Hi! We've promised pilot robots to three warehouse customers. I want the first ones on their floors as soon as we can, then about 40 a year. What they need is a walking humanoid robot, adult-sized and battery-powered, that takes over tote carrying and inspection rounds in buildings laid out for people. It has to fit through an ordinary doorway, 2,000 mm high and 800 wide. It must hold 5 kg in each hand at arm's length, and squat to pick up a 10 kg tote whose handles are 300 mm off the floor.

Floors are flat, dry and indoors. Count on one full stride a second, an hour of walking on a charge, charging overnight, and 5,000 hours of walking before anything in the legs wears out. Stay at 48 V, because our chargers are. Two people have to manhandle it now and then, so 65 kg at most. It works beside people: someone next to it, or the operator across the hall, must be able to stop it, and when stopped it mustn't fold up or drop its load. Nothing on the outside for totes to snag. Our test gantry has a spreader bar with two slings that end in M8 eye bolts (DIN 580), and it lifts straight up, so give those somewhere to go.

On money: aim for €90,000 a robot, parts and assembly. Whatever we spend up front has to pay off over a few dozen robots, and I expect changes after the first pilots.

## Design

**What a tote and a doorway ask of the body**

1. **Size.** From sole to crown the straight robot stacks up as 66 + 440 + 283 + 155 + 25 + 77 + 650 + 148 = 1,844 mm, which passes a 2,000 mm door. The shoulder axes are 366 mm apart. With the arms 10° out to clear the hips, it is 2 × (183 + 733 × sin 10° + 20) = 660 mm wide.

2. **Design weight.** I aim for 57 kg. With a 10 kg tote that makes 67 kg, or 660 N on one foot.

3. **Thirty axes.** Six in each leg place a foot at any position and angle. Seven in each arm let the elbow move while the hand stays on the tote. Waist and neck have two each.

**Twenty-four joints from one drive layout**

4. **Strain wave gears, not planetary ones.** Bent over a tote, trunk, arms and load (34 kg, an estimated 0.45 m ahead of the hips) take 34 × 9.81 × 0.45 / 2 = 75 N m at each hip. Through a 10:1 planetary stage at 90 % that takes an 8.3 N m motor. Through 100:1 a frameless motor of 70 × 18 mm and 1.25 N m gives 94, in a case of Ø88. The gear's average rating is just 75, which leaves nothing for an estimated lever: it has to be worked out before release. Beyond 75 the hips need the knee's longer gear and a wider pelvis. The price is a gear that feels every footfall, so its peak rating (110 N m) matters as much as its average.

5. **Sizes set by the outstretched arm.** The palm is 0.68 m from the shoulder's pitch axis.
   - Shoulder: 5 × 9.81 × 0.68 = 33 N m, plus about 15 for the arm (5.4 kg at an estimated 0.28 m), makes 48. Size 20 is rated 49.
   - Elbow: 5 × 9.81 × 0.35 = 17 N m before the forearm's own weight. Size 17 is rated 25, while size 14 would give 7.7.
   - Wrist pitch: 5 × 9.81 × 0.154 = 7.6 N m. Size 14 (7.7 rated, 19 peak) just carries the load, but not the hand as well. Long holding needs a brake there, which carries the load while the motor rests. Size 17, some 0.2 kg heavier at 0.52 m, would use up the shoulder's last 1 N m.

6. **A stronger knee.** In a squat the ankle bends up by as much as 25°, which puts the knee 0.18 m ahead of it. If all the weight comes onto one leg, above the ankle, that is 660 N × 0.18 m = 119 N m. The hip's drive would give only 75. So the knee has a longer motor (1.75 N m) and a full-length gear cup: 1.75 × 100 × 0.75 = 131 N m, still Ø88.

7. **Cables through the middle.** Totes would catch a cable loop at a joint. Every rotary drive therefore has a hollow shaft, with a tube in it that turns with the output. The tube keeps the flat cable off the fast shaft and carries the ring from which the joint's angle is read. Each drive has its own driver board at the rear, so one chain of flat cables per limb carries both supply and data.

**A thin ankle with a strong push**

8. **Drives in the calf, not at the ankle.** As the heel lifts, the floor pushes about 130 mm ahead of the ankle: 660 × 0.13 = 86 N m. Two Ø88 drives would bear that, but gear and motor alone weigh 1.16 kg each, right at the foot, in an ankle only 60 mm wide. Instead two screw drives hang in the calf and pull or push on a lug behind the ankle. Together they pitch the foot; against each other they roll it.

9. **Roller screws, for life.** In walking the lever is only 25 to 29 mm, so heel lift takes about 1,620 N a rod. The motors give 0.84 × 2π × 0.42 / 0.002 = 1,110 N rated and 2,850 at peak. I estimate 980 N on average in walking, and 1,470 with shock. At 20 turns a second a 13 kN planetary roller screw lasts (13,000 / 1,470)³ = 692 million turns, or 9,600 hours. A ball screw of about 3 kN would last some 120.

**Holding on when the power goes**

10. **Brakes** that close by spring sit in the waist, leg, shoulder and elbow drives, and in the ankles'. The smallest size and the wrist servo have none yet, which kept them small.

11. **Fingers with worm gears.** Each 12 mm gear motor locks itself, so a closed hand keeps its grip without current. A link curls the outer phalanx along with the knuckle, so four fingers and a two-motor thumb need six motors.

12. **Stop.** A button on the chest, another on the upper back and the operator's radio trip one safety relay. It gives the computer a second to set both feet down, then cuts the motor supply, and the brakes close.

**Frame, skin and trunk for forty a year**

13. **Milled 7075 brackets.** Castings would need patterns, and new ones after the pilots. A link that holds a drive is clamped between its gear and its motor, so the drive cases are part of the structure.

14. **Powder-printed PA12 covers, mostly 2 mm thick.** There are over sixty different printed pieces. Moulds for them would never pay back over a few dozen robots.

15. **Trunk.** Two identical 8 mm plates, front and back, hold the battery between them. The pack (13 × 4 cells, 48 V, 20 Ah) slides out to the left on two rails. Two steel posts on the neck deck take the eye bolts.

**Making**

- Turned aluminium: motor housings, shafts, shields, cable tubes, ankle drive housings. Bearing seats have 0.04 mm of play for retaining compound.
- Milled aluminium: plates, beams, brackets; the foot plates in the axles' steel.
- Turned steel, quenched and tempered: ankle cross, axles, pins, push rods, hoist posts.
- Printed PA12: covers, hands, battery case. Chest, back and right flank are printed in two and bonded, to fit the chamber.
- Laser-cut: soles, rubber and heat pads, finger links.
- Bought: gears, motors, bearings, brakes, roller screws, wrist servos, finger motors, foot sensors, cells, computer, camera.

**Assembly and service**

1. Build each motor on the bench with its shaft and wave generator; bolt motor and gear into the link's eye from both sides; then fit tube, encoder ring, board and cover.
2. Build pelvis and torso, with the pelvis covers, the torso's side covers and the battery, then neck and head.
3. Build legs and arms in groups and hang them on, threading each cable before its joint closes.
4. Fit chest, back and waist band last, so that fuses and boards stay within reach.
5. To change the battery: left arm raised out of the way, four door screws, the plug, two screws of a bar, and pull.

**Check against the brief**

- Doorway: met, 1,844 mm high and about 660 wide with the arms 10° out.
- Mass: met by estimate, 57 kg before the changes that are still open below, which have 8 kg to spare; weigh the first one.
- 5 kg a hand at arm's length: met for lifting, missed for long holding. Wrist pitch and flexion go just over their ratings, though under their peaks. The shoulder's 48 of 49 N m is an estimate that heavier wrists may push over; its brake can hold 0.8 × 160 = 128, though its gear bears only 92 at peak. The brakes that both wrist axes need for a stop can hold the load for long as well. In its worst pose waist roll needs an estimated 104 N m. The hip roll's drive is rated 75 and peaks at 117, too near for long holding, so waist roll has the knee's (131 N m), which is 21 mm longer.
- Tote at 300 mm: to be tested for balance. The hands get there: with level thighs and the trunk leaning 50°, the shoulders are about 860 mm up.
- A stride a second: not shown. At its top speed, 300° a second, the knee needs 0.4 s to bend and straighten by 60°, about as long as the foot is in the air, so the gait has to be worked out.
- An hour's walking: to be tested. At 5 A a leg and about 3 A for the rest, 20 Ah lasts 1.5 hours.
- Overnight charging: about 4 hours at 5 A, once the chargers are known to fit.
- 5,000 hours: met by calculation for the ankle screws; to be tested for the gears and the ankles' bushes and rod ends. In aluminium the foot plates could come near their fatigue limit, about 160 MPa, at the screw holes. A cracked plate means a fall, so they are of the axles' steel, which bears over 400, though each weighs 0.73 kg instead of 0.25.
- 48 V: met by battery and drives. The chargers must end at 13 × 4.2 = 54.6 V and signal before the socket goes live, so we have to ask for their data.
- Stopping: by radio, to be tested for range, as the receiver sits inside the trunk; by hand, met: a tote can hide the button on the chest, so a second one sits on the upper back, 1.52 m up, and reaches no further out than the back below it. Legs and grip hold (the knee's brake bears 1.5 × 100 = 150 N m, against 119), but the forearms' twist, the wrists and the neck have no brakes and give way, so that part is missed. Size 14 and the wrist servo need brakes too, which lengthen them, so forearm, wrist and neck have to be laid out again round them. Whether it comes to a stand within the second, and stays upright when locked, needs a test.
- Nothing to snag: missed at the hips, where a short length of cable lies open between pelvis and roll drive. The hand's cable lies in a groove, and the others run inside drives and covers but for short gaps at the joints. A printed cover has to close over the hip's open length. The leg leaves it very little room as it swings in, so its shape has yet to be worked out.
- Gantry: missed. The two M8 seats are there, but 66 mm from the middle, while the head reaches out to 81, so the slings can't run straight up. From there they would need a wider spreader bar and lean by up to 20°, with the head looking ahead. So the posts have to move out to about 95 mm on a wider neck deck, past the head but short of the shoulder covers, which turn from about 115 mm on. There the skin slopes and chest and back meet, so it has to be worked out how the seats are let in without an edge for totes to snag. The head, which reaches 113 mm forward, must still look ahead while the robot hangs, and slings more than 190 mm apart have to move in on their bar.
- €90,000: not costed. One drive layout, printed covers and milled brackets serve it. Before release we need prices and delivery times, which also set the pilots' start.
- Weak spots: the ankle boards stand on spacers without a heat pad, so their transistors need a temperature test before we order. The battery change needs a hex key. A tote held low against the chest can press the stop button, whose head stands about 9 mm proud there: its seat has to go deeper.

**Next**

1. Work out the shoulder again with the heavier wrist, the hips' lever over a tote and the gait, and ask for the slings' spacing, the chargers' data, prices and delivery times.
2. Draw what is still open, the brakes of size 14 and the wrist servo, the hoist posts' place further out, the chest button's deeper seat and the hip covers: the model that follows has none of this yet, and its posts still stand at 66 mm.
3. Hold its release for all but the hip covers, which can follow before the first robot ships.

design.py (build123d, millimetres) builds the pieces and their assembly, and ends with product, the parts list, where each made piece names the folder of its shop programs. Its other words: bodies: what moves as one, the first standing still; joins: how the copies of a body hold; joints: a tree, each at 0 in the pose drawn; loops: pins that close a linkage; couples: gears, screws, belts and cables; cables: drawn only; order: each copy with the way it comes from, and how far; show: about six seconds of the product at work; yearly: how many are made in a year; spec: the ratings, loads, sizes and flows of such a product; drives: what moves each axis; tools: tool points with their payload; balances: it walks, flies, swims or balances. Part 1 of 6:

FILE: design.py
"""A walking humanoid: 30 body axes and two five-finger hands. In each link's frame x points forward, y to the left and z up."""

import math
from collections import defaultdict, namedtuple
from contextlib import contextmanager
from functools import cache

from build123d import *


RIGHT, LEFT = -1, 1
REAR, FRONT = -1, 1
LOWER, UPPER = -1, 1
SIDES, HALVES, TIERS = {RIGHT: "right", LEFT: "left"}, {REAR: "rear", FRONT: "front"}, {LOWER: "lower", UPPER: "upper"}
UP, DOWN = (Align.CENTER, Align.CENTER, Align.MIN), (Align.CENTER, Align.CENTER, Align.MAX)
X, Y, Z = Vector(1, 0, 0), Vector(0, 1, 0), Vector(0, 0, 1)
SUB, CUT_TO = Mode.SUBTRACT, Mode.INTERSECT
LEAD_IN = 0.4  # chamfer on seats, spigots and bores
BOND = 0.04  # play on the diameter of a seat that takes retaining compound
FIT, PRESS = 0.03, 0.02  # play on the diameter of a pilot or dowel, and how much smaller a dowel's own hole is reamed

# Screws: pitch, clearance hole, head across and high, key, counterbore. Socket caps are class 12.9, and every thread in metal takes medium thread locker
Thread = namedtuple("Thread", "pitch clear head high key sink")
METRIC = {2: Thread(0.4, 2.4, 3.8, 2, 1.5, 4.4), 2.5: Thread(0.45, 2.9, 4.5, 2.5, 2, 5), 3: Thread(0.5, 3.4, 5.5, 3, 2.5, 6), 4: Thread(0.7, 4.5, 7, 4, 3, 7.5),
          5: Thread(0.8, 5.5, 8.5, 5, 4, 9.5), 6: Thread(1, 6.6, 10, 6, 5, 11), 8: Thread(1.25, 9, 13, 8, 6, 15)}


# ---------------------------------------------------------------- modelling helpers

def bolt_circle(radius, count, start=0.0):
    return [(radius * math.cos(a), radius * math.sin(a)) for a in (math.radians(start + 360 * k / count) for k in range(count))]


def eased(points):
    """The corners of a profile; one with a third number is chamfered by that much."""
    out = []
    for before, point, after in zip(points[-1:] + points[:-1], points, points[1:] + points[:1]):
        if len(point) == 2:
            out.append(point)
            continue
        for other in (before, after):
            share = point[2] / math.dist(point[:2], other[:2])
            out.append((point[0] + (other[0] - point[0]) * share, point[1] + (other[1] - point[1]) * share))
    return out


def half_section(points):
    """The sketch of a round piece about Z, from (radius, z) corners."""
    with BuildSketch(Plane.XZ) as sketch:
        with BuildLine():
            Polyline(*eased(points), close=True)
        make_face()
    return sketch.sketch


def ring_section(bore, outside, low, high):
    return half_section([(bore / 2, low), (outside / 2, low), (outside / 2, high), (bore / 2, high)])


def rod(at, way, d, length):
    """A cylinder from a point, for a boss or a hole."""
    return Solid.make_cylinder(d / 2, length, Plane(origin=at, z_dir=way))


def block(x, y, z):
    """A box between pairs of limits."""
    x, y, z = sorted(x), sorted(y), sorted(z)
    return Solid.make_box(x[1] - x[0], y[1] - y[0], z[1] - z[0], Plane(origin=(x[0], y[0], z[0])))


def in_space(axis, at, u, v):
    return Vector({"x": (at, u, v), "y": (u, at, v), "z": (u, v, at)}[axis])


def outline(axis, at, circles):
    """The face inside a belt laid anticlockwise round circles (u, v, radius). A hollow corner has a negative radius, a sharp one none; u and v are the other two of x, y, z."""
    circles = [(*c, 0)[:3] for c in circles]
    spot = lambda c, angle: in_space(axis, at, c[0] + c[2] * math.cos(angle), c[1] + c[2] * math.sin(angle))
    if len(circles) == 1:
        return Face(Wire([Edge.make_circle(circles[0][2], Plane(origin=in_space(axis, at, *circles[0][:2]), z_dir=in_space(axis, 1, 0, 0)))]))
    pairs = list(zip(circles, circles[1:] + circles[:1]))
    normals = [math.atan2(b[1] - a[1], b[0] - a[0]) - math.acos((a[2] - b[2]) / math.dist(a[:2], b[:2])) for a, b in pairs]
    edges = []
    for (a, b), before, after in zip(pairs, normals[-1:] + normals[:-1], normals):
        turn = (after - before) % math.tau - math.tau * (a[2] < 0)
        if a[2]:
            edges.append(Edge.make_three_point_arc(spot(a, before), spot(a, before + turn / 2), spot(a, after)))
        edges.append(Edge.make_line(spot(a, after), spot(b, after)))
    return Face(Wire(edges))


def on_belt(a, b, v):
    """The point (u, v) at a height on an outline's straight from circle a to circle b, and the way out there."""
    normal = math.atan2(b[1] - a[1], b[0] - a[0]) - math.acos((a[2] - b[2]) / math.dist(a[:2], b[:2]))
    c, s = math.cos(normal), math.sin(normal)
    return (a[0] + (a[2] - (v - a[1]) * s) / c, v), (c, s)


def slab(axis, span, circles, mode=Mode.ADD):
    """Extrudes an outline along an axis between two limits."""
    return extrude(outline(axis, min(span), circles), max(span) - min(span), dir=in_space(axis, 1, 0, 0), mode=mode)


def pad(u, v, r):
    """The corners of a rounded rectangle between pairs of limits."""
    (u0, u1), (v0, v1) = sorted(u), sorted(v)
    return [(u0 + r, v0 + r, r), (u1 - r, v0 + r, r), (u1 - r, v1 - r, r), (u0 + r, v1 - r, r)]


def both_sides(half):
    """An outline that is symmetric about u = 0, from its half at +u, going up."""
    return [*half, *[(-c[0], *c[1:]) for c in half[::-1] if c[0]]]


def root(half, face, r, way=1):
    """The corners of a fillet by which a web's edge, at u = half, stands on a face at v = face (way = 1) or hangs from it (-1)."""
    return [(half + r + 0.2, face - way), (half + r + 0.2, face), (half + r, face + way * r, -r)][::way]


def flipped(circles, s):
    """An outline of the left side, or its mirror image across u = 0 for the right."""
    return circles if s == LEFT else [(-c[0], *c[1:]) for c in circles[::-1]]


def facing(at, z_dir, x_dir=None):
    return Plane(origin=at, z_dir=z_dir, x_dir=x_dir).location


def drill(spots, towards, d, depth):
    add([rod(at, towards, d, depth) for at in spots], mode=SUB)


def screw_holes(seats, axis, d, grip, sunk=0):
    """Clearance holes under screw heads that look along the axis, sunk so deep."""
    drill(seats, -Vector(axis), METRIC[d].clear, grip)
    if sunk:
        drill(seats, axis, METRIC[d].sink, sunk)


def tapped(d, start, end):
    return {"male": False, "d": d, "pitch": METRIC[d].pitch, "from": list(start), "to": list(end)}


def make_screw(d, length):
    """ISO 4762."""
    size = METRIC[d]
    with BuildPart() as screw:
        Cylinder(size.head / 2, size.high, align=UP)
        Cylinder(d / 2, length, align=DOWN)
        with BuildSketch(Plane.XY.offset(size.high)) as socket:
            RegularPolygon(size.key / 2, 6, major_radius=False)
        extrude(socket.sketch, -size.high / 2, mode=SUB)
    return screw.part


def make_button_screw(d, length):
    """ISO 7380."""
    with BuildPart() as screw:
        revolve(half_section([(0, -length), (d / 2, -length), (d / 2, 0), (0.95 * d, 0), (0.95 * d, 0.08 * d), (0.85 * d, 0.25 * d), (0.4 * d, 0.55 * d), (0, 0.55 * d)]), Axis.Z)
        with BuildSketch(Plane.XY.offset(0.55 * d)) as socket:
            RegularPolygon(0.3 * d, 6, major_radius=False)
        extrude(socket.sketch, -0.35 * d, mode=SUB)
    return screw.part


def make_tapping_screw(d, length):
    """Pan head, for plastics."""
    with BuildPart() as screw:
        revolve(half_section([(0, -length), (0.1 * d, -length), (d / 2, 0.8 * d - length), (d / 2, 0), (0.95 * d, 0), (0.95 * d, 0.48 * d), (0.63 * d, 0.83 * d), (0, 0.83 * d)]), Axis.Z)
    return screw.part


def make_nut(d, flats, high):
    with BuildPart() as nut:
        with BuildSketch() as hexagon:
            RegularPolygon(flats / 2, 6, major_radius=False)
            Circle(d / 2, mode=SUB)
        extrude(hexagon.sketch, high)
    return nut.part


def make_dowel(d, length):
    """ISO 2338 and ISO 8734."""
    with BuildPart() as pin:
        revolve(half_section([(0, 0), (d / 2, 0, d / 10), (d / 2, length, d / 10), (0, length)]), Axis.Z)
    return pin.part


def make_ring(bore, outside, low, high):
    """A plain bought ring: a bearing's race, a seal, a magnet."""
    with BuildPart() as ring:
        revolve(ring_section(bore, outside, low, high), Axis.Z)
    return ring.part


# ---------------------------------------------------------------- skeleton

HIP_Y, HIP_TILT = 134, 19  # the roll axis: its distance from the middle, and how far it points down
RING = (20, 34, 155)  # the leg's twist seam: ahead of, inboard of and below the hip
KNEE = (-34, -283)  # x and z from the twist seam
ANKLE = (8, -440)  # x and z from the knee
WAIST_X, WAIST_Z, WAIST_UP = -85, 25, 77  # the roll axis in the pelvis, and the band's lower edge above it
SHOULDER, SWEEP = (22, 183, 442), 12  # in the torso, and how far its pitch axis points forward
SHOULDER_DROP, ARM_AHEAD, ARM_SEAM, UPPER_ARM = 33, 4, 125, 170
FOREARM, WRIST = 194, 59
NECK_X, NECK_Z = 8, 650

# Each axis runs through its range without its own two links meeting. The controller stops it short where other covers meet first:
# the hip's roll at about 24 inward, the arm at the flank, and the ankle's roll at 19 at either end of its pitch
RANGE = {"waist roll": (-20, 20), "waist yaw": (-50, 50), "neck yaw": (-70, 70), "neck pitch": (-30, 30), "hip pitch": (-15, 145), "hip roll": (-32, 36), "leg twist": (-45, 45), "knee": (0, 141),
         "ankle pitch": (-25, 50), "ankle roll": (-25, 25), "shoulder pitch": (-60, 170), "shoulder roll": (-10, 130), "arm twist": (-90, 90), "elbow": (0, 130), "forearm twist": (-90, 90),
         "wrist pitch": (-45, 45), "wrist flexion": (-45, 45), "finger": (0, 90), "thumb": (-50, 70)}

STANCE, LEAN = (-72, 0, 847.6), (-4, 15, -6)
POSE = {"waist roll": -5, "waist yaw": 37, "neck yaw": -37, "neck pitch": 0}
for side, angles in {"right": (0.5, -8, 1, 45.5, -4, -16, 23.5, 34.5, 25, 14.5, 1, -2, -9), "left": (60, 4, 2, 27.5, -8, 1, -40.5, 28.5, 6, 2, -1, 4, -2)}.items():
    POSE |= {f"{side} {name}": angle for name, angle in zip(("hip pitch", "hip roll", "leg twist", "knee", "ankle pitch", "ankle roll", "shoulder pitch", "shoulder roll", "arm twist", "elbow",
                                                           "forearm twist", "wrist pitch", "wrist flexion"), angles)}

PELVIS = Pos(*STANCE) * Rot(Z=LEAN[2]) * Rot(Y=LEAN[1]) * Rot(X=LEAN[0])
SPINE = PELVIS * Pos(WAIST_X, 0, WAIST_Z) * Rot(X=POSE["waist roll"])
TORSO = SPINE * Pos(Z=WAIST_UP) * Rot(Z=POSE["waist yaw"])
NECK = TORSO * Pos(NECK_X, 0, NECK_Z) * Rot(Z=POSE["neck yaw"])
HEAD = NECK * Rot(Y=POSE["neck pitch"])
Leg = namedtuple("Leg", "hip upper thigh shank cross foot")
Arm = namedtuple("Arm", "shoulder fork upper fore wrist link hand")


def roll_axis(s):
    """The hip's roll axis, as x of a frame, seen from the twist seam."""
    return Pos(-RING[0], s * RING[1], RING[2]) * Rot(Y=HIP_TILT)


def shoulder_axis(s):
    """The shoulder's pitch axis, as y of a frame in the torso."""
    return Pos(SHOULDER[0], s * SHOULDER[1], SHOULDER[2]) * Rot(Z=-s * SWEEP)


def leg_frames(s):
    angle = lambda name: POSE[f"{SIDES[s]} {name}"]
    hip = PELVIS * Pos(Y=s * HIP_Y) * Rot(Y=HIP_TILT - angle("hip pitch"))
    upper = hip * Rot(X=s * angle("hip roll")) * roll_axis(s).inverse()
    thigh = upper * Rot(Z=s * angle("leg twist"))
    shank = thigh * Pos(KNEE[0], 0, KNEE[1]) * Rot(Y=angle("knee"))
    cross = shank * Pos(ANKLE[0], 0, ANKLE[1]) * Rot(Y=angle("ankle pitch"))
    return Leg(hip, upper, thigh, shank, cross, cross * Rot(X=s * angle("ankle roll")))


def arm_frames(s):
    angle = lambda name: POSE[f"{SIDES[s]} {name}"]
    shoulder = TORSO * shoulder_axis(s) * Rot(Y=-angle("shoulder pitch")) * Pos(Z=-SHOULDER_DROP)
    fork = shoulder * Pos(X=ARM_AHEAD) * Rot(X=s * angle("shoulder roll"))
    upper = fork * Pos(Z=-ARM_SEAM) * Rot(Z=-s * angle("arm twist"))
    fore = upper * Pos(Z=-UPPER_ARM) * Rot(Y=-angle("elbow"))
    wrist = fore * Pos(Z=-FOREARM) * Rot(Z=-s * angle("forearm twist"))
    link = wrist * Rot(Y=-angle("wrist pitch"))
    return Arm(shoulder, fork, upper, fore, wrist, link, link * Pos(Z=-WRIST) * Rot(X=-s * angle("wrist flexion")))


LEG, ARM = {s: leg_frames(s) for s in SIDES}, {s: arm_frames(s) for s in SIDES}


# ---------------------------------------------------------------- rotary drives
# One layout in four sizes. The output face lies on z = 0 and looks up. The link's eye is clamped between reducer and motor housing.
# The wave generator is fixed on the motor's shaft on the bench, and enters the flexspline with it. To change either: cover and board off, output encoder warmed and drawn, case screws out.

Drive = namedtuple("Drive", "gear od circle bolt bolts bolt_length flange out_circle out_bolt out_bolts race reducer eye stator stack winding gap rotor_bore shaft bearing bore tube brake brake_circle board cam grub")
DRIVE = {
    25: Drive(25, 88, 79, 4, 12, 40, 62, 48, 5, 8, 12, 28, 10, 70, 18, 5, 51, 40, 25, 32, 21, 19, 50, 39, 68, 5, 3),
    20: Drive(20, 74, 67, 3, 12, 45, 52, 40, 4, 6, 9.5, 36.5, 8, 60, 10, 4, 43, 33, 20, 27, 16, 14, 44, 36, 68, 5, 3),
    17: Drive(17, 62, 56, 3, 6, 30, 42, 32, 4, 6, 9.5, 21, 6, 50, 10, 3, 35, 26, 15, 21, 11.5, 10, 36, 29, 47, 5, 2),
    14: Drive(14, 52, 46, 3, 4, 25, 34, 26, 3, 4, 8, 18, 6, 40, 10, 3, 26, 17, 12, 18, 9, 8, 0, 0, 47, 4, 2),
}
LONG = "25 long"  # the knee's and waist roll's: a full-length cup and a longer motor, between the same shield and rear end
DRIVE[LONG] = DRIVE[25]._replace(bolt_length=55, reducer=42, stack=25)
Motor = namedtuple("Motor", "torque rpm brake grams")  # rated N m, top speed at 48 V, the brake's N m
MOTOR = {25: Motor(1.25, 5500, 1.5, 340), LONG: Motor(1.75, 5000, 1.5, 450), 20: Motor(0.5, 6400, 0.8, 165), 17: Motor(0.3, 5000, 0.5, 105), 14: Motor(0.125, 5000, 0, 68)}
# By size and ratio: efficiency, the N m that it bears on average and at starts and stops, grams. The gear maker builds each unit round a catalogue component set, whose ratings these are:
# short cups (type CSD) in sizes 14, 17 and 25, full-length cups at the shoulders (CSF), and at the knees and waist roll (CSG)
Reducer = namedtuple("Reducer", "efficiency average peak grams")
REDUCER = {(25, 100): Reducer(0.75, 75, 110, 820), (25, 120): Reducer(0.7, 75, 117, 820), (LONG, 100): Reducer(0.75, 140, 204, 1100), (20, 160): Reducer(0.65, 49, 92, 660),
           (17, 120): Reducer(0.7, 27, 37, 320), (14, 100): Reducer(0.7, 7.7, 19, 195)}
RATIO, ROLL_RATIO = {25: 100, LONG: 100, 20: 160, 17: 120, 14: 100}, 120  # hip roll holds its load the longest, and moves the least
NOSE = 2.5  # the output flange stands so far out of the case
PILOT = 1.5  # depth of the recesses that centre a link on the flange and the shield in the reducer
END_PLAY = 0.5  # ahead of the shield, and of the front bearing in it: the case screws clamp only the eye, and only the rear bearing locates the shaft
DOWEL, DOWEL_HIGH = 3, 3  # the clocking pin of the output flange
RACE, LIP = 4, 0.8  # width of the 67-series bearings, which are sealed, and of the shoulders behind them
BOSS, SEAL, TUBE_STOP = 2.5, 3, 1.5  # the flexspline's boss lies so deep in the flange; width of the seal in it; the cable tube bottoms so far under the output face
FLAT = 0.6  # depth of the pairs of flats by which a shaft turns the wave generator and the brake disc
NOSE_GAP = 0.8  # between the wave generator's nose and the output flange
GRUB = {3: ("Set screw", 4), 2: ("Generator screw", 3)}  # set screws by their thread, and their length
BRAKE_HIGH, BRAKE_DISC, BRAKE_PILOT, BRAKE_GRIP, BRAKE_TAPS = 5.7, (5.8, 7), 1, 2.2, 5.2
BOARD, BOARD_PAD, CHIP, READ_GAP = 1.6, 0.5, 0.9, 0.3  # the board, the insulating heat pad under it, the read chips on its underside, and their gap to the rings
BOARD_BOSS = (5, 0.4)  # diameter and height of the three bosses that are the board's hard seat; the pad round them is squeezed by a fifth
RING_HUB, RING_SLIDE = 0.9, 0.8  # the hub of the output's encoder ring, and how far the cable tube runs on past it
# By diameter: a board's bore and screw circle; radius, hole and thickness of the motor's three leads, and their way through the housing; radius and angles of the brake's two;
# the mouths of the bus sockets, which lie on -x and look in and out, and their plugs' width; outside of the output's encoder ring, inside and outside of the motor's; radii of their read chips, and of the well in which they run
Round = namedtuple("Round", "bore circle rim pin lead way brake_at brake_angles plugs plug rings chips well")
BOARDS = {68: Round(20, 61, 30.5, 2.15, 3, 4.2, 27, (-133, -140), (13, 29), 32, (16.8, 17.4, 20.6), (13.5, 17.3), 22.2),
          47: Round(11.5, 40.4, 20.4, 0.85, 1.7, 3.1, 20.4, (-137, -146), (8, 20), 14, (14.4, 14.9, 17.6), (11.2, 14.5), 18),
          54: Round(11.5, 40.4, 24, 1.15, 2.1, 3.1, 24, (-134, -142), (9, 21), 14, (), (), 0)}  # the ankle's
PHASES, BRAKE_LEAD, BRAKE_WAY = (-93, -60, -27), 1, 2
BRANCH, PLUG_HIGH = 13, 1.3  # the mouth of the large board's fused socket for thin cables, which lies on +y and looks in
COVER_WALL, COVER_ROOM, COVER_SCREW, COVER_GRIP = 1.5, 3, 2.5, 2

Levels = namedtuple("Levels", "race tip recess back front mouth stack stack_end floor well rings rear board top end")


@cache
def levels(size):
    """Heights of a drive's faces, from the output down."""
    d = DRIVE[size]
    recess, mouth = PILOT - d.reducer, -d.reducer - d.eye
    stack = mouth - 2
    floor = stack - d.stack - (8 if d.brake else 4)
    board = floor - 8
    rear = board + BOARD_BOSS[1]
    return Levels(-d.race, min(recess + 9.5, -d.race - 2), recess, -d.reducer, recess - 2 * END_PLAY - LIP, mouth, stack, stack - d.stack, floor, floor - RACE - LIP, board + CHIP + READ_GAP,
                  rear, board, board - BOARD, board - BOARD - COVER_ROOM - COVER_WALL)


def case_holes(size):
    return bolt_circle(DRIVE[size].circle / 2, DRIVE[size].bolts, 180 / DRIVE[size].bolts)


def output_holes(size):
    return bolt_circle(DRIVE[size].out_circle / 2, DRIVE[size].out_bolts, 180 / DRIVE[size].out_bolts)


def brake_holes(size):
    return bolt_circle(DRIVE[size].brake_circle / 2, 3)


def board_holes(d):
    return bolt_circle(BOARDS[d].circle / 2, 3)


def phase_pads(d, way=1):
    """On the board, or (way = -1) in a drive, where the board lies turned over."""
    return [bolt_circle(BOARDS[d].rim, 1, way * angle)[0] for angle in PHASES]


def brake_pads(d, way=1):
    return [bolt_circle(BOARDS[d].brake_at, 1, way * angle)[0] for angle in BOARDS[d].brake_angles]


def bolt_seat(size):
    return -NOSE - METRIC[DRIVE[size].bolt].high - 0.5


def cup_radii(size):
    """Of the pitch circle, whose diameter in tenths of an inch is the gear's size, and of the flexspline's boss."""
    return DRIVE[size].gear * 1.27, DRIVE[size].gear * 0.78


def flats(d, span):
    """Cuts a shaft's pair of flats."""
    add([block((s * (d / 2 - FLAT), s * d), (-d, d), span) for s in (-1, 1)], mode=SUB)


def flatted_bore(d, span):
    add(rod((0, 0, span[0]), Z, d, span[1] - span[0]) & block((FLAT - d / 2, d / 2 - FLAT), (-d, d), span), mode=SUB)


def roller_track(size, play):
    """The V between the two rings of the crossed roller bearing, with the rollers drawn as a ridge on the inner ring."""
    r, top = DRIVE[size].flange / 2 + play, -NOSE - 2.5
    z, half = (levels(size).race + top) / 2, min(2, (top - levels(size).race) / 2 - 0.3)
    return [(r, z + half), (r + half, z), (r, z - half)]


def make_bearing_ring(size):
    d, z = DRIVE[size], levels(size)
    r = d.flange / 2
    with BuildPart() as ring:
        revolve(half_section([(d.od / 2, z.race), (d.od / 2, -NOSE), (r + 2, -NOSE), (r + 2, -NOSE - 2.5), (r + 0.2, -NOSE - 2.5), *roller_track(size, 0.05), (r + 0.2, z.race)]), Axis.Z)
        add([rod((*p, 0), (0, 0, -1), METRIC[d.bolt].clear, d.reducer) for p in case_holes(size)], mode=SUB)
        add([rod((*p, bolt_seat(size)), (0, 0, 1), METRIC[d.bolt].sink + 0.5, 10) for p in case_holes(size)], mode=SUB)
    return ring.part


def make_output_flange(size):
    d, z, boss = DRIVE[size], levels(size), cup_radii(size)[1]
    seat = d.tube / 2
    with BuildPart() as flange:
        revolve(half_section([(boss, z.race), (boss, z.race + BOSS), (seat, z.race + BOSS, 0.8), (seat, -TUBE_STOP), (d.tube / 2 - 1, -TUBE_STOP), (d.tube / 2 - 1, 0, LEAD_IN), (d.flange / 2, 0, LEAD_IN),
                              *roller_track(size, 0), (d.flange / 2, z.race)]), Axis.Z)
        add([rod((*p, 0), (0, 0, -1), d.out_bolt, d.race - 0.4) for p in output_holes(size)], mode=SUB)
        add(rod((d.out_circle / 2, 0, 0), (0, 0, 1), DOWEL, DOWEL_HIGH))
    return flange.part


def make_lip_seal(size):
    return make_ring(DRIVE[size].flange, DRIVE[size].flange + 4, -NOSE - 2.5, -NOSE)


def make_shaft_seal(size):
    """It runs on the wave generator's nose, and keeps the grease out of the hollow shaft."""
    top = levels(size).race + BOSS - 0.3
    return make_ring(DRIVE[size].shaft, DRIVE[size].bearing, top - SEAL, top)


def make_circular_spline(size):
    d, z, r = DRIVE[size], levels(size), cup_radii(size)[0]
    with BuildPart() as spline:
        revolve(half_section([(d.od / 2, z.back), (d.od / 2, z.race), (r + 1, z.race), (r + 1, z.recess + 5), (r + 0.05, z.recess + 5), (r + 0.05, z.recess), (d.stator / 2, z.recess), (d.stator / 2, z.back)]), Axis.Z)
        add([rod((*p, 0), (0, 0, -1), METRIC[d.bolt].clear, d.reducer) for p in case_holes(size)], mode=SUB)
    return spline.part


def make_flexspline(size):
    d, z, (r, boss) = DRIVE[size], levels(size), cup_radii(size)
    with BuildPart() as cup:
        revolve(half_section([(d.bearing / 2, z.race + BOSS), (boss, z.race + BOSS), (boss, z.race - 0.4), (r - 0.05, z.race - 0.4), (r - 0.05, z.recess + 0.5), (r - 0.7, z.recess + 0.5),
                              (r - 0.7, z.race - 1), (d.bearing / 2, z.race - 1)]), Axis.Z)
    return cup.part


def generator_nose(size):
    return levels(size).race + BOSS - NOSE_GAP


def generator_screws(size):
    """Where the two set screws bear on the shaft's flats, just ahead of the cam, and their way out."""
    d = DRIVE[size]
    return [fix_on(Location(), (d.shaft - BOND) / 2 - FLAT, angle, levels(size).recess + 0.6 + d.cam + d.grub / 2) for angle in (0, 180)]


def make_wave_generator(size):
    """It seats on the shaft's tip. Two set screws clamp it on the flats, and retaining compound fills their play: the bond bears 5 kN in the knee, whose gear thrusts with 164 N either way."""
    d, z, r = DRIVE[size], levels(size), cup_radii(size)[0]
    low, nose, hub_, neck_ = z.recess + 0.5, generator_nose(size), d.shaft / 2 + 2.5, z.race - 1.3
    high = low + d.cam
    with BuildPart() as plug:
        revolve(half_section([(d.bore / 2, low), (d.bore / 2, nose), (d.shaft / 2, nose, 0.3), (d.shaft / 2, neck_), (hub_, neck_), (hub_, high), (r - 4, high), (r - 4, high - 1), (r - 2, high - 1),
                              (r - 2, high), (r - 0.8, high), (r - 0.8, low)]), Axis.Z)
        flatted_bore(d.shaft, (low, z.tip))
        add([rod(at, out, d.grub, 4) for at, out in generator_screws(size)], mode=SUB)
    return plug.part


def make_motor_shield(size):
    """Holds the front bearing, and centres reducer, link and housing on each other."""
    d, z = DRIVE[size], levels(size)
    out, seat, face = (d.stator - BOND) / 2, (d.bearing + BOND) / 2, z.recess - END_PLAY
    with BuildPart() as shield:
        revolve(half_section([(seat - 1, face), (out, face, LEAD_IN), (out, z.stack, LEAD_IN), (out - 1.7, z.stack), (out - 1.7, z.front - RACE),
                              (seat, z.front - RACE, LEAD_IN), (seat, face - LIP), (seat - 1, face - LIP)]), Axis.Z)
    return shield.part


def housing_taps(size):
    """Depth of the threads for the reducer's screws."""
    return levels(size).mouth - bolt_seat(size) + DRIVE[size].bolt_length + 1.5


def housing_section(size):
    """The seats of the rear bearing and of the board are turned in one chucking."""
    d, z, b = DRIVE[size], levels(size), BOARDS[DRIVE[size].board]
    bore, seat, well, pilot = (d.stator + BOND) / 2, (d.bearing + BOND) / 2, b.well, (d.brake + BOND) / 2
    floor = [(pilot, z.floor), (pilot, z.floor + BRAKE_PILOT, 0.3), (bore - LIP, z.floor + BRAKE_PILOT)] if d.brake else [(bore - LIP, z.floor)]
    return half_section([(d.od / 2, z.mouth, LEAD_IN), (d.od / 2, z.rear + 3, LEAD_IN), (d.od / 2 - 2, z.rear + 3), (d.od / 2 - 2, z.board, 2 * LEAD_IN), (well, z.board), (well, z.well), (seat - 1, z.well),
                         (seat - 1, z.floor - RACE), (seat, z.floor - RACE), (seat, z.floor, LEAD_IN), *floor, (bore - LIP, z.stack_end), (bore, z.stack_end), (bore, z.mouth, LEAD_IN)])


def make_motor_housing(size):
    d, z, b = DRIVE[size], levels(size), BOARDS[DRIVE[size].board]
    with BuildPart() as housing:
        revolve(housing_section(size), Axis.Z)
        with BuildSketch(Plane.XY.offset(z.board)) as pad_room:
            Circle(d.od / 2)
            with Locations(*board_holes(d.board)):
                Circle(BOARD_BOSS[0] / 2, mode=SUB)
        extrude(pad_room.sketch, BOARD_BOSS[1], mode=SUB)
        drill([(*p, z.mouth) for p in case_holes(size)], -Z, d.bolt, housing_taps(size))
        drill([(*p, z.board) for p in board_holes(d.board)], Z, COVER_SCREW, 6)
        drill([(*p, z.rear) for p in phase_pads(d.board, -1)], Z, b.way, z.stack_end - 1.5 - z.rear)  # each lead has its own way, straight to its pad
        drill([(*p, z.rear) for p in brake_pads(d.board, -1)], Z, BRAKE_WAY, z.floor + BRAKE_PILOT - z.rear if d.brake else 2)  # without a brake they only clear its pads
        if d.brake:
            screw_holes([(*p, z.floor - BRAKE_GRIP) for p in brake_holes(size)], -Z, COVER_SCREW, BRAKE_GRIP, RACE + LIP - BRAKE_GRIP)
    return housing.part


def make_stator(size):
    d, z = DRIVE[size], levels(size)
    inner, outer, top, low = d.gap / 2 + 1.3, d.stator / 2 - 2, z.stack + d.winding, z.stack_end - d.winding
    with BuildPart() as stator:
        revolve(half_section([(d.gap / 2, z.stack), (inner, z.stack), (inner, top, 1), (outer, top, 1), (outer, z.stack), (d.stator / 2, z.stack), (d.stator / 2, z.stack_end),
                              (outer, z.stack_end), (outer, low, 1), (inner, low, 1), (inner, z.stack_end), (d.gap / 2, z.stack_end)]), Axis.Z)
    return stator.part


def make_rotor(size):
    return make_ring(DRIVE[size].rotor_bore, DRIVE[size].gap - 1, levels(size).stack_end, levels(size).stack)


def shaft_flats(size):
    """The diameter and the heights of each pair."""
    d, z = DRIVE[size], levels(size)
    return [(d.shaft - BOND, (z.recess, z.tip))] + [(d.shaft + 2.5 - BOND, (z.floor, z.stack_end - LIP))] * bool(d.brake)


def make_rotor_shaft(size):
    d, z = DRIVE[size], levels(size)
    seat, shoulder, drum = (d.shaft - BOND) / 2, (d.shaft + 2.5 - BOND) / 2, (d.rotor_bore - BOND) / 2
    front, collar, tail = z.front - RACE, z.stack_end - LIP, z.well - 0.7
    with BuildPart() as shaft:
        revolve(half_section([(d.bore / 2, z.tip), (seat, z.tip, LEAD_IN), (seat, front), (shoulder, front), (shoulder, z.stack), (drum, z.stack, LEAD_IN), (drum, z.stack_end), (drum + 1, z.stack_end),
                              (drum + 1, collar), (shoulder, collar), (shoulder, z.floor, LEAD_IN), (seat, z.floor), (seat, tail, LEAD_IN), (d.bore / 2, tail)]), Axis.Z)
        for across, span in shaft_flats(size):
            flats(across, span)
    return shaft.part


def make_inner_race(size):
    return make_ring(DRIVE[size].shaft, DRIVE[size].shaft + 2.8, -RACE, 0)


def make_outer_race(size):
    return make_ring(DRIVE[size].shaft + 2.9, DRIVE[size].bearing, -RACE, 0)


def make_brake_body(size):
    """It stands on z = 0."""
    with BuildPart() as body:
        revolve(ring_section(DRIVE[size].shaft + 4, DRIVE[size].brake, 0, BRAKE_HIGH), Axis.Z)
        drill([(*p, 0) for p in brake_holes(size)], Z, COVER_SCREW, BRAKE_TAPS)
    return body.part


def make_brake_disc(size):
    """It floats on the shaft's flats."""
    with BuildPart() as disc:
        slab("z", BRAKE_DISC, [(0, 0, DRIVE[size].brake / 2 - 1)])
        flatted_bore(DRIVE[size].shaft + 2.5, BRAKE_DISC)
    return disc.part


def make_motor_encoder(size):
    """A steel dish against the rear bearing, whose rim carries the magnetic track round the output's ring and in the same plane."""
    d, z, (_, inside, outside) = DRIVE[size], levels(size), BOARDS[DRIVE[size].board].rings
    r, web = d.shaft / 2, (z.well - 0.25, z.well - 0.75)
    with BuildPart() as ring:
        revolve(half_section([(r, z.floor - RACE), (r + 1.3, z.floor - RACE), (r + 1.3, web[0]), (outside, web[0]), (outside, z.rings), (inside, z.rings), (inside, web[1]), (r, web[1])]), Axis.Z)
    return ring.part


def make_output_encoder(size):
    """It slides on the cable tube, and so takes up what the lengths of reducer, link and housing are off.
    A gauge plate on the board's three bosses holds it square, and level with the motor's ring, until its retaining compound has set."""
    z, r, outside = levels(size), DRIVE[size].tube / 2, BOARDS[DRIVE[size].board].rings[0]
    with BuildPart() as ring:
        revolve(half_section([(r, z.rings + 1), (outside, z.rings + 1), (outside, z.rings), (r + 1, z.rings), (r + 1, z.rings - RING_HUB), (r, z.rings - RING_HUB)]), Axis.Z)
    return ring.part


def make_cable_tube(size):
    """Turns with the output: it carries the output's encoder ring, and keeps the cable off the rotor shaft. It is turned to size, and bonded into the flange."""
    out, inside, end = (DRIVE[size].tube - BOND) / 2, DRIVE[size].tube / 2 - 1, levels(size).rings - RING_HUB - RING_SLIDE
    with BuildPart() as tube:
        revolve(half_section([(inside, -TUBE_STOP), (out, -TUBE_STOP, 0.3), (out, end, 0.2), (inside, end)]), Axis.Z)
    return tube.part


def make_driver_board(d):
    """The bare board; its parts look up, but for the two read chips."""
    with BuildPart() as board:
        with BuildSketch() as outline:
            Circle(d / 2)
            Circle(BOARDS[d].bore / 2, mode=SUB)
            with Locations(*board_holes(d)):
                Circle(1.35, mode=SUB)
            with Locations(*phase_pads(d)):
                Circle(BOARDS[d].pin / 2, mode=SUB)
        extrude(outline.sketch, BOARD)
    return board.part


def make_board_pad(d):
    """It insulates the board from the housing, and leads the transistors' heat into it."""
    with BuildPart() as pad_:
        with BuildSketch() as outline:
            Circle(d / 2 + 0.5)
            Circle(BOARDS[d].well, mode=SUB)
            for spots, hole in ((board_holes(d), BOARD_BOSS[0] + 0.3), (phase_pads(d), BOARDS[d].lead + 0.6), (brake_pads(d), BRAKE_WAY)):
                with Locations(*spots):
                    Circle(hole / 2, mode=SUB)
        extrude(outline.sketch, BOARD_PAD)
    return pad_.part


def make_drive_cover(size):
    """It holds only the board, and leaves the sockets open, so that the plugs go in without taking it off."""
    d, z, b = DRIVE[size], levels(size), BOARDS[DRIVE[size].board]
    r, inside, slot = d.od / 2, z.end + COVER_WALL, b.plug / 2 + 0.5
    with BuildPart() as cover:
        revolve(half_section([(r, z.rear + 3), (r, z.end, 1.5), (slot + 1, z.end), (slot + 1, inside), (r - 1.8, inside, 0.6), (r - 1.8, z.rear + 3)]), Axis.Z)
        add([rod((*p, z.top), -Z, 7, COVER_ROOM) for p in board_holes(d.board)])
        screw_holes([(*p, z.top - COVER_GRIP) for p in board_holes(d.board)], -Z, COVER_SCREW, COVER_GRIP, 10)
        add(block((-r - 1, 0), (-slot, slot), (z.end - 1, z.rear + 4)), mode=SUB)
        if d.board == 68:
            add(block((-7.5, 7.5), (0, -BRANCH - 7), (z.end - 1, inside)), mode=SUB)
        for s in (-1, 1):
            add(block((9 - r, 12 - r), (s * (slot + 2), s * (slot + 3.5)), (z.end - 1, inside)), mode=SUB)  # for the tie that relieves the plugs
    return cover.part


# What a link has where it meets a drive

HUB_SCREW = {25: (4.5, 14), 20: (4, 12), 17: (4, 12), 14: (3, 10)}  # grip above the output face, and length
FIX, FIX_DEPTH, FIX_FLOOR, FIX_BOSS, FIX_SINK = 3, 8, 2.3, 9, 6.2  # the covers' screws


def eye(size, frame, lead_in=True):
    """The bore and screw holes by which a link holds a drive's case."""
    d, z, r = DRIVE[size], levels(size), DRIVE[size].stator / 2
    mouth = [(r, z.mouth + LEAD_IN), (r + LEAD_IN, z.mouth)] if lead_in else [(r, z.mouth)]
    revolve(half_section([(0, z.back), (r, z.back), *mouth, (0, z.mouth)]).moved(frame), Axis.Z.located(frame), mode=SUB)
    add([rod((*p, z.back), -Z, METRIC[d.bolt].clear, d.eye).moved(frame) for p in case_holes(size)], mode=SUB)


def hub(size, frame, top, sunk=True):
    """The pilot, screw holes, dowel hole and cable hole by which a link sits on a drive's output; top is the link's far face."""
    d, grip, r = DRIVE[size], HUB_SCREW[size][0], (DRIVE[size].flange + FIT) / 2
    pilot = half_section([(0, -PILOT), (r + LEAD_IN, -PILOT), (r, LEAD_IN - PILOT), (r, 0), (0, 0)])
    revolve(pilot.moved(frame), Axis.Z.located(frame), mode=SUB)
    holes = [rod((*p, 0), Z, METRIC[d.out_bolt].clear, top) for p in output_holes(size)] + [rod((d.out_circle / 2, 0, 0), Z, DOWEL + 0.2, DOWEL_HIGH + 0.5), rod((0, 0, 0), Z, d.tube - 2, top)]
    add([hole.moved(frame) for hole in holes], mode=SUB)
    if sunk:
        add([rod((*p, grip), Z, METRIC[d.out_bolt].sink, top - grip).moved(frame) for p in output_holes(size)], mode=SUB)


def on_eye(size, frame, angles):
    """Places for covers' screws round an eye, between its bolts: each a point and the way out."""
    z = levels(size)
    return [fix_on(frame, DRIVE[size].od / 2, angle, (z.back + z.mouth) / 2) for angle in angles]


def fix_on(frame, radius, angle, z):
    spot = Plane(frame * Rot(Z=angle) * Pos(radius, 0, z))
    return spot.origin, spot.x_dir


def on_edge(a, b, y, z):
    """The place for a cover's screw on the edge of a beam, between two circles of its side outline."""
    (x, _), (forward, up) = on_belt(a, b, z)
    return (x, y, z), Vector(forward, 0, up)


def fix_holes(fixes, depth=FIX_DEPTH):
    """Tapped holes for covers' screws; they start 1 outside, for round faces."""
    add([rod(Vector(at) + out, -out, FIX, depth + 1) for at, out in fixes], mode=SUB)


# ---------------------------------------------------------------- the skin
# Rows are (z, back, front, half width, fullness), with the middle's y after them where it isn't 0. Fullness: 2 is an ellipse

WALL, SEAM = 2, 0.6
LAP, LAP_WALL, LAP_PLAY = 4, 1.5, 0.25  # the lip by which one half of a leg's cover lies inside the other

TORSO_ROWS = [(-8, -66, 66, 66, 2), (15, -72, 65, 68, 2), (40, -82, 65, 74, 2.05), (64, -88, 68, 80, 2.1), (100, -91, 80, 90, 2.2), (155, -102, 98, 108, 2.4), (215, -110, 116, 120, 2.55), (290, -108, 130, 128, 2.7),
              (365, -120, 134, 130, 2.9), (420, -132, 126, 132, 3.2), (460, -128, 114, 132, 3.2), (500, -111, 99, 127, 3), (526, -95, 86, 112, 2.6), (546, -72, 72, 82, 2.3), (557, -47, 63, 56, 2)]
PELVIS_BALL = 97  # the pelvis is a ball about the waist's axes, drawn out forward over the hip drives; its rows run along x: (x, bottom, top, half width, fullness)
PELVIS_ROWS = [(-181.5, 15, 35, 10, 2), (-177, -6, 56, 31, 2), (-165, -30, 80, 55, 2), (-145, -51, 101, 76, 2), (-115, -64, 117, 90, 2), (-85, -66, 122, 94, 2), (-55, -63, 117, 90, 2.1), (-25, -60, 96, 77, 2.5),
               (5, -56, 73, 71, 3.1), (30, -49, 55, 68, 4), (46, -30, 34, 64, 4), (54, -10, 12, 54, 4)]
HAUNCH_ROWS = [(2, -75, 70, 62, 2.3, 0), (40, -76, 71, 62, 2.3, 4), (70, -74, 72, 54, 2.5, 17), (100, -70, 71, 36, 2.7, 39), (135, -62, 66, 28, 2.8, 49), (175, -44, 48, 26, 2.6, 50), (205, -33, 28, 23, 2.3, 48),
               (228, -26, 9, 15, 2, 46), (237, -18, -5, 7, 2, 45)]
THIGH_ROWS = [(-316, -40, 37, 50, 3), (-283, -48, 44, 54, 3), (-238, -59, 46, 55, 3), (-200, -48, 54, 54, 2.7), (-172, -46, 59, 54, 2.5), (-140, -57, 63, 56, 2.4), (-100, -69, 65, 59, 2.3), (-47, -77, 68, 62, 2.3),
              (-2, -75, 70, 62, 2.3)]
CALF_ROWS = [(-436, -35, 25, 30, 3.4), (-380, -23, 38, 30, 3.4), (-325, -12, 51, 32, 3.9), (-299, -9, 59, 34.5, 3.7), (-271, -11, 66, 38.5, 3.1), (-239, -25, 75, 46, 2.6), (-202, -47, 85, 55, 2.6), (-163, -58, 93, 60, 2.6),
             (-115, -61, 102, 63, 2.8), (-55, -57, 106, 64, 3.2), (-10, -51, 101, 62, 3.2), (24, -44, 92, 59, 3)]
SHOE_ROWS = [(-61, -97, 156, 48, 2.7), (-52, -96, 152, 48, 2.7), (-40, -92, 128, 47, 2.7), (-28, -87, 98, 45, 2.8), (-16, -80, 68, 43, 2.9), (-4, -73, 46, 41, 3.1), (5.5, -67, 35, 39, 3.3)]
DELTOID_ROWS = [(-123.5, -44, 44, 44, 2), (-95, -47, 47, 45, 2.5), (-60, -48, 48, 46, 3.2), (-25, -48, 48, 46, 5), (10, -48, 48, 47, 6), (50, -48, 48, 48, 6)]
BICEPS_ROWS = [(-208, -36, 36, 30, 5), (-170, -36, 36, 33, 5), (-140, -35, 35, 36, 3.4), (-112, -38, 38, 40, 2.5), (-78, -43, 43, 45, 2.1), (-42, -46, 46, 47, 2), (-1.5, -44, 44, 44, 2)]
ELBOW_ROWS = [(-69.5, -35.5, 35.5, 35.5, 2.1), (-52, -35, 33, 38, 3), (-30, -36, 34, 39, 5), (0, -37, 37, 39, 8), (38, -37, 37, 39, 8)]
WRIST_ROWS = [(-32, -32, 32, 35, 7), (0, -32, 32, 35, 7), (25, -32, 32, 35.5, 4), (46.5, -35.5, 35.5, 35.5, 2.1)]
PALM_ROWS = [(-105, -36, 36, 12, 5, 3), (-94, -38, 38, 16, 4.5, 3), (-76, -37, 37, 19, 3.8, 2), (-57, -33, 33, 19, 3.2, 1), (-42, -26, 26, 18, 2.8, 0), (-31, -19, 19, 16, 2.3, 0)]

# The head's side outline (x, z) in its middle and at the edge of the side panels
CROWN = [(8, 148), (50, 139), (83, 119), (105, 84), (113, 40), (113, -15), (104, -52), (62, -58), (5, -55), (-50, -33), (-80, 8), (-96, 62), (-84, 104), (-45, 140)]
TEMPLE = [(10, 132), (42, 126), (62, 109), (76, 79), (88, 41), (97, -1), (88, -36), (50, -45), (2, -42), (-36, -30), (-60, 4), (-77, 54), (-68, 91), (-36, 126)]
TEMPLE_Y, DISC_Y, DISC_AT, DISC_R, DISC_DOME = 45, 70, (12, 28), 61, 11


def evened(rows, count):
    """Rows at even steps, on curves that pass through the given ones and never overshoot them."""
    steps = [math.hypot(b[0] - a[0], max(abs(v - u) for u, v in zip(a[1:4], b[1:4]))) for a, b in zip(rows, rows[1:])]
    rates = [[(v - u) / h for u, v in zip(a, b)] for a, b, h in zip(rows, rows[1:], steps)]
    slopes = [rates[0], *([2 * p * q / (p + q) if p * q > 0 else 0 for p, q in zip(a, b)] for a, b in zip(rates, rates[1:])), rates[-1]]
    out = []
    for i in range(count):
        s, k = i * sum(steps) / (count - 1), 0
        while k < len(steps) - 1 and s > steps[k]:
            s, k = s - steps[k], k + 1
        t, h = s / steps[k], steps[k]
        out.append([(1 + 2 * t) * (1 - t) ** 2 * a + t * (1 - t) ** 2 * h * p + t * t * (3 - 2 * t) * b + t * t * (t - 1) * h * q for a, b, p, q in zip(rows[k], rows[k + 1], slopes[k], slopes[k + 1])])
    return out


def closed_curve(points):
    return Wire([Edge.make_spline([Vector(p) for p in points], periodic=True, parameters=list(range(len(points) + 1)))])


def section(z, back, front, half, full, middle=0):
    points = []
    for c, s in bolt_circle(1, 20, 198):
        r = (abs(c) ** full + abs(s) ** full) ** (-1 / full)
        points.append(((back + front) / 2 + (front - back) / 2 * r * c, middle + half * r * s, z))
    return closed_curve(points)


def body(rows, wall=0.0, ends=(-1, -1), side=LEFT):
    """A smooth solid along Z through rows. With a wall it is the room inside, whose ends lie so far inside the first and last row."""
    rows = [(*r[:5], side * r[5] if len(r) > 5 else 0) for r in rows]
    if wall:
        faces = [(r[1], r[2], r[5] - r[3], r[5] + r[3]) for r in rows]
        near = [(max(k - 1, 0), min(k + 1, len(rows) - 1)) for k in range(len(rows))]
        walls = [[wall * min(math.hypot(1, (q - p) / (rows[b][0] - rows[a][0])), 2.5) for p, q in zip(faces[a], faces[b])] for a, b in near]
        shifts = [ends[0], *[0] * (len(rows) - 2), -ends[1]]
        rows = [(r[0] + dz, r[1] + w[0], r[2] - w[1], r[3] - (w[2] + w[3]) / 2, r[4], r[5] + (w[2] - w[3]) / 2) for r, w, dz in zip(rows, walls, shifts)]
    return Solid.make_loft([section(*r) for r in evened(rows, 2 * len(rows) - 1)])


def head_section(y, points, inset):
    centre = Vector(DISC_AT[0], 0, DISC_AT[1])
    spokes = [Vector(x, 0, z) - centre for x, z in points]
    return closed_curve([centre + p - p.normalized() * inset + Y * y for p in spokes])


def blend(a, b, share):
    return [(p[0] + (q[0] - p[0]) * share, p[1] + (q[1] - p[1]) * share) for p, q in zip(a, b)]


def head_middle(wall=0.0):
    """The dark band's body, from temple to temple."""
    return Solid.make_loft([head_section(t * (TEMPLE_Y + wall / 20), blend(CROWN, TEMPLE, t * t), wall * (1 + 0.6 * t * t)) for t in (-1, -0.5, 0, 0.5, 1)])


def head_side(s, wall=0.0):
    """A side panel's body, from the temple to the disc."""
    rim = [(DISC_AT[0] + (x - DISC_AT[0]) * k, DISC_AT[1] + (z - DISC_AT[1]) * k) for x, z in TEMPLE for k in [(DISC_R + 1.5) / math.dist((x, z), DISC_AT)]]
    return Solid.make_loft([head_section(s * (TEMPLE_Y + (DISC_Y - TEMPLE_Y) * t * (1.45 - 0.45 * t) - wall * (0.5 + 1.2 * t)), blend(TEMPLE, rim, t), wall * (1.2 - 0.4 * t)) for t in (0, 0.5, 1)])


def hollow(outer, room, fixes=(), solid=()):
    """Adds a cover: the outer body less its room. Each fix (a point on the frame, and the way out) is a boss with a sunk screw; solid is what else stays in the room."""
    bosses = [rod(at, out, FIX_BOSS, 130) for at, out in fixes] + list(solid)
    add(outer)
    add(room.cut(*bosses) if bosses else room, mode=SUB)
    sink_fixes(fixes)


def sink_fixes(fixes):
    if fixes:
        add([rod(Vector(at) - out, out, METRIC[FIX].clear, 5) for at, out in fixes], mode=SUB)
        add([rod(Vector(at) + out * FIX_FLOOR, out, FIX_SINK, 130) for at, out in fixes], mode=SUB)


def placed(frame, fixes):
    """Fixes that are given in a frame."""
    return [(spot.origin, spot.z_dir) for spot in (Plane(frame * facing(at, out)) for at, out in fixes)]


def half_of(shell, across, s, at=0):
    """The part of a cover on one side of its parting plane."""
    with BuildPart() as half:
        add(shell)
        add(rod(across * at, across * s, 2000, 1000), mode=CUT_TO)
    return half.part


def seam_lip(rows, span, fixes):
    """The left half's lip along both seams, between two heights. It stops short of the screws' bosses."""
    with BuildPart() as lip:
        add(body(rows, WALL / 2) & block((-150, 150), (0, LAP), span))
        add(body(rows, WALL + LAP_PLAY) & block((-150, 150), (-LAP, 0), span))
        add(body(rows, WALL + LAP_PLAY + LAP_WALL), mode=SUB)
        add([block((-FIX_BOSS / 2 - 1, FIX_BOSS / 2 + 1), (-20, 20), (-5, 60)).moved(facing(at, out, Y.cross(out))) for at, out in fixes], mode=SUB)
    return lip.part

def make_cap(d, dome, rim=1):
    """A round cap, whose rim lies 1 deep in a recess."""
    with BuildPart() as cap:
        with BuildSketch(Plane.XZ) as profile:
            with BuildLine():
                Polyline((0, rim + dome), (0, 0), (d / 2, 0), (d / 2, rim))
                TangentArc((0, rim + dome), (d / 2, rim), tangent=(1, 0))
            make_face()
        revolve(profile.sketch, Axis.Z)
    return cap.part


# ---------------------------------------------------------------- pelvis and waist

HIP_OUT = 82  # the pitch drives' output faces, from the middle
HIP_PLATE = (HIP_OUT + levels(25).mouth, HIP_OUT + levels(25).back)
WAIST_OUT, YAW_OUT = 29, 59  # the waist drives' output faces, ahead of and above the crossing of their axes
WAIST_PLATE = (WAIST_X + WAIST_OUT + levels(LONG).mouth, WAIST_X + WAIST_OUT + levels(LONG).back)
REBATE = 1.5
WAIST_DRIVE, WAIST_HUB = facing((WAIST_X + WAIST_OUT, 0, WAIST_Z), X, Z), facing((WAIST_OUT, 0, 0), X, Z)
YAW_DRIVE, YAW_HUB = facing((0, 0, YAW_OUT - WAIST_UP), -Z, X), facing((0, 0, YAW_OUT), -Z, -X)
HIP_PLATE_SCREWS = (40, 13, -14)
IMU_AT, IMU_SCREWS, LEG_WAY = -35, (-9, 9), (21, -24)
PELVIS_FIXES = [((WAIST_PLATE[0], s * y, z), -X) for s in SIDES for y, z in ((41, -27), (25, -38))]
HIP_OPENING = [(-84, -40, 32), (-40, -70, 10), (10, -50, 10), (0, 0, 47), (-45, 48, 26), (-77, 35, 36)]
PELVIS_SIDE = 62


def hip_drive(s):
    return facing((0, s * HIP_OUT, 0), Y * s, X)


def belly_fixes(*sides):
    return [fix for s in sides for fix in on_eye(25, hip_drive(s), (-30, 30))]


def make_hip_plate():
    """Holds a hip pitch drive"""
    rear = WAIST_PLATE[1] - REBATE
    with BuildPart() as plate:
        slab("y", HIP_PLATE, [(0, 0, DRIVE[25].od / 2), (-55, 40, 10), (rear, 50), (rear, -22), (-40, -28, 10)])
        eye(25, hip_drive(LEFT))
        slab("y", HIP_PLATE, [(-60, -6, 8), (-58, 28, 10)], SUB)
        drill([(rear, sum(HIP_PLATE) / 2, z) for z in HIP_PLATE_SCREWS], X, 5, 14)
        fix_holes(belly_fixes(LEFT), 10)
    return plate.part


def make_waist_plate():
    """Holds the waist roll drive, and ties the two hip plates together"""
    inner, outer = HIP_PLATE
    with BuildPart() as plate:
        slab("x", WAIST_PLATE, both_sides([(28, -40, 8), (outer - 6, -22, 6), (outer - 4, 46, 4), (42, 58, -8), (0, WAIST_Z, DRIVE[25].od / 2)]))
        for s in SIDES:
            add(block((WAIST_PLATE[1] - REBATE, 0), (s * inner, s * 70), (-60, 80)), mode=SUB)  # the hip plates stand in these rebates
        eye(LONG, WAIST_DRIVE)
        screw_holes([(WAIST_PLATE[0], s * (inner + outer) / 2, z) for s in SIDES for z in HIP_PLATE_SCREWS], -X, 5, 10)
        fix_holes(PELVIS_FIXES, 10)
        drill([(WAIST_PLATE[0], y, IMU_AT) for y in IMU_SCREWS], X, 2.5, 10)
        drill([(WAIST_PLATE[0], s * LEG_WAY[0], LEG_WAY[1]) for s in SIDES], X, 9, 10)
    return plate.part


def make_inertial_sensor():
    """Bought"""
    with BuildPart() as sensor:
        slab("x", (WAIST_PLATE[0] - 8, WAIST_PLATE[0]), pad((-13, 13), (IMU_AT - 11, IMU_AT + 11), 2))
        drill([(WAIST_PLATE[0], y, IMU_AT) for y in IMU_SCREWS], -X, METRIC[2.5].clear, 8)
    return sensor.part


def make_spine_bracket():
    """Joins the outputs of the two waist drives"""
    back, front, top = WAIST_OUT - PILOT, WAIST_OUT + 10, YAW_OUT + PILOT
    with BuildPart() as bracket:
        slab("x", (back, front), both_sides([(0, 0, 35), (32, 44, -6), (26, top)]))
        slab("z", (YAW_OUT - 10, top), [(0, 0, 35), (back, -32, -6), (front, -26), (front, 26), (back, 32, -6)])
        hub(25, WAIST_HUB, 10)
        hub(25, YAW_HUB, 10)
    return bracket.part


@cache
def pelvis_shell():
    along_x = facing((0, 0, 0), X, Z)
    with BuildPart() as shell:
        hollow(body(PELVIS_ROWS).moved(along_x), body(PELVIS_ROWS, WALL, (WALL, WALL)).moved(along_x), PELVIS_FIXES + belly_fixes(*SIDES))
        slab("z", (WAIST_Z + 45, 130), [(WAIST_X, -26, 48), (WAIST_X, 26, 48)], SUB)  # under the waist band
        for s in SIDES:
            slab("y", (s * PELVIS_SIDE, s * 110), HIP_OPENING, SUB)
        room = DRIVE[25].od / 2 + 1.5
        slab("y", (-110, 110), [(0, 0, room), (WAIST_X, room), (WAIST_X, -room)], SUB)  # the front half slides off over the hip drives
        add([rod(at, out, FIX_BOSS, 2) for at, out in belly_fixes(*SIDES)])
        sink_fixes(belly_fixes(*SIDES))
    return shell.part


def make_pelvis_shell(half):
    return half_of(pelvis_shell(), X, half, WAIST_X)


# ---------------------------------------------------------------- torso

CAGE = (46, 54)  # inner and outer faces of the front and back plates
BASE = (YAW_OUT - WAIST_UP - levels(25).back, YAW_OUT - WAIST_UP - levels(25).mouth)
SHOULDER_FACE, NECK_OUT = -63, 530  # output faces: inboard of the shoulder, and above the waist
SHOULDER_PLATE = (SHOULDER_FACE + levels(20).mouth, SHOULDER_FACE + levels(20).back)
DECK = (NECK_OUT + levels(14).mouth, NECK_OUT + levels(14).back)
NECK_DRIVE = facing((NECK_X, 0, NECK_OUT), Z, X)
CAGE_SCREWS = [(x * sum(CAGE) / 2, y) for x in (-1, 1) for y in (-15, 15)]
DECK_SCREWS = [(x * sum(CAGE) / 2, y) for x in (-1, 1) for y in (-30, 30)]
SHOULDER_SCREWS = [(82, SHOULDER[2] + dz) for dz in (-35, 35)]
# Two steel posts take the eye bolts of a hoist or a tether (DIN 580 M8: shoulder 20, thread 13 long). Their flat seats stand just proud of the collar
HOIST, HOIST_D, HOIST_TOP, HOIST_THREAD, HOIST_TAPS = [(0, s * 66) for s in SIDES], 22, TORSO_ROWS[-1][0] + 0.5, 8, 17
CELL, CELL_LENGTH, CELL_PITCH, CELLS, BATTERY_Z = 21, 70, 21.6, (7, 8), 267
PACK = (CELLS[0] * CELL_PITCH / 2, CELLS[1] * CELL_PITCH / 2, CELL_LENGTH / 2 + 2)  # half width, height and depth of the cell block
BATTERY_PLAY, BATTERY_WALL = 0.3, 2.5
BATTERY_ROOM = (BATTERY_Z - PACK[1] - BATTERY_PLAY, BATTERY_Z + PACK[1] + 12)
BATTERY_PLUG = ((-11, 11), (80, 98), (330, 352))  # at the pack's left end, behind the door
PLUG_PINS, PLUG_PIN = [(0, BATTERY_PLUG[1][0], sum(BATTERY_PLUG[2]) / 2 + dz) for dz in (-5.5, 5.5)], (4.5, 10)  # its two heavy pins, which are split and grip in the socket
RAIL = ((CAGE[0] - 10, CAGE[0]), (-72, 72), (BATTERY_ROOM[0] - BATTERY_WALL - 12, BATTERY_ROOM[0] - BATTERY_WALL))  # the pack slides in on two of these
RAIL_SCREWS = [(y, sum(RAIL[2]) / 2) for y in (-60, 60)]
BAR_Z, BAR = 222, (16, 4)  # a bar across each end holds the pack in and down: its height, width and thickness
TRAY_Z, TRAY_SCREWS = 416, [(y, z) for y in (-40, 40) for z in (381, 451)]  # computer on the back plate, power board on the front plate
CONTACTOR_SCREWS, RELAY = [(y, 354) for y in (-24, 24)], (20, (-32, 32), (320, 362))  # contactor on the front plate, stop relay on the back plate
POWER_BOARD, SPACER = (116, 86), 6
SOCKETS = {"plus": (8, -34), "minus": (-8, -34), "left leg": (24, -33), "right leg": (-24, -33), "left arm": (40, 4), "right arm": (-40, 4), "neck": (8, 35), "computer": (-18, 35), "contactor": (53, -22), "door": (53, -6)}  # on the power board
COMPUTER_AT, POWER_BOARD_AT = facing((-CAGE[1], 0, TRAY_Z), -X, -Y), facing((CAGE[1] + SPACER, 0, TRAY_Z), X, Y)
BAND_FIXES = {s: [((s * CAGE[1], y, 36), X * s) for y in (-15, 15)] for s in HALVES}
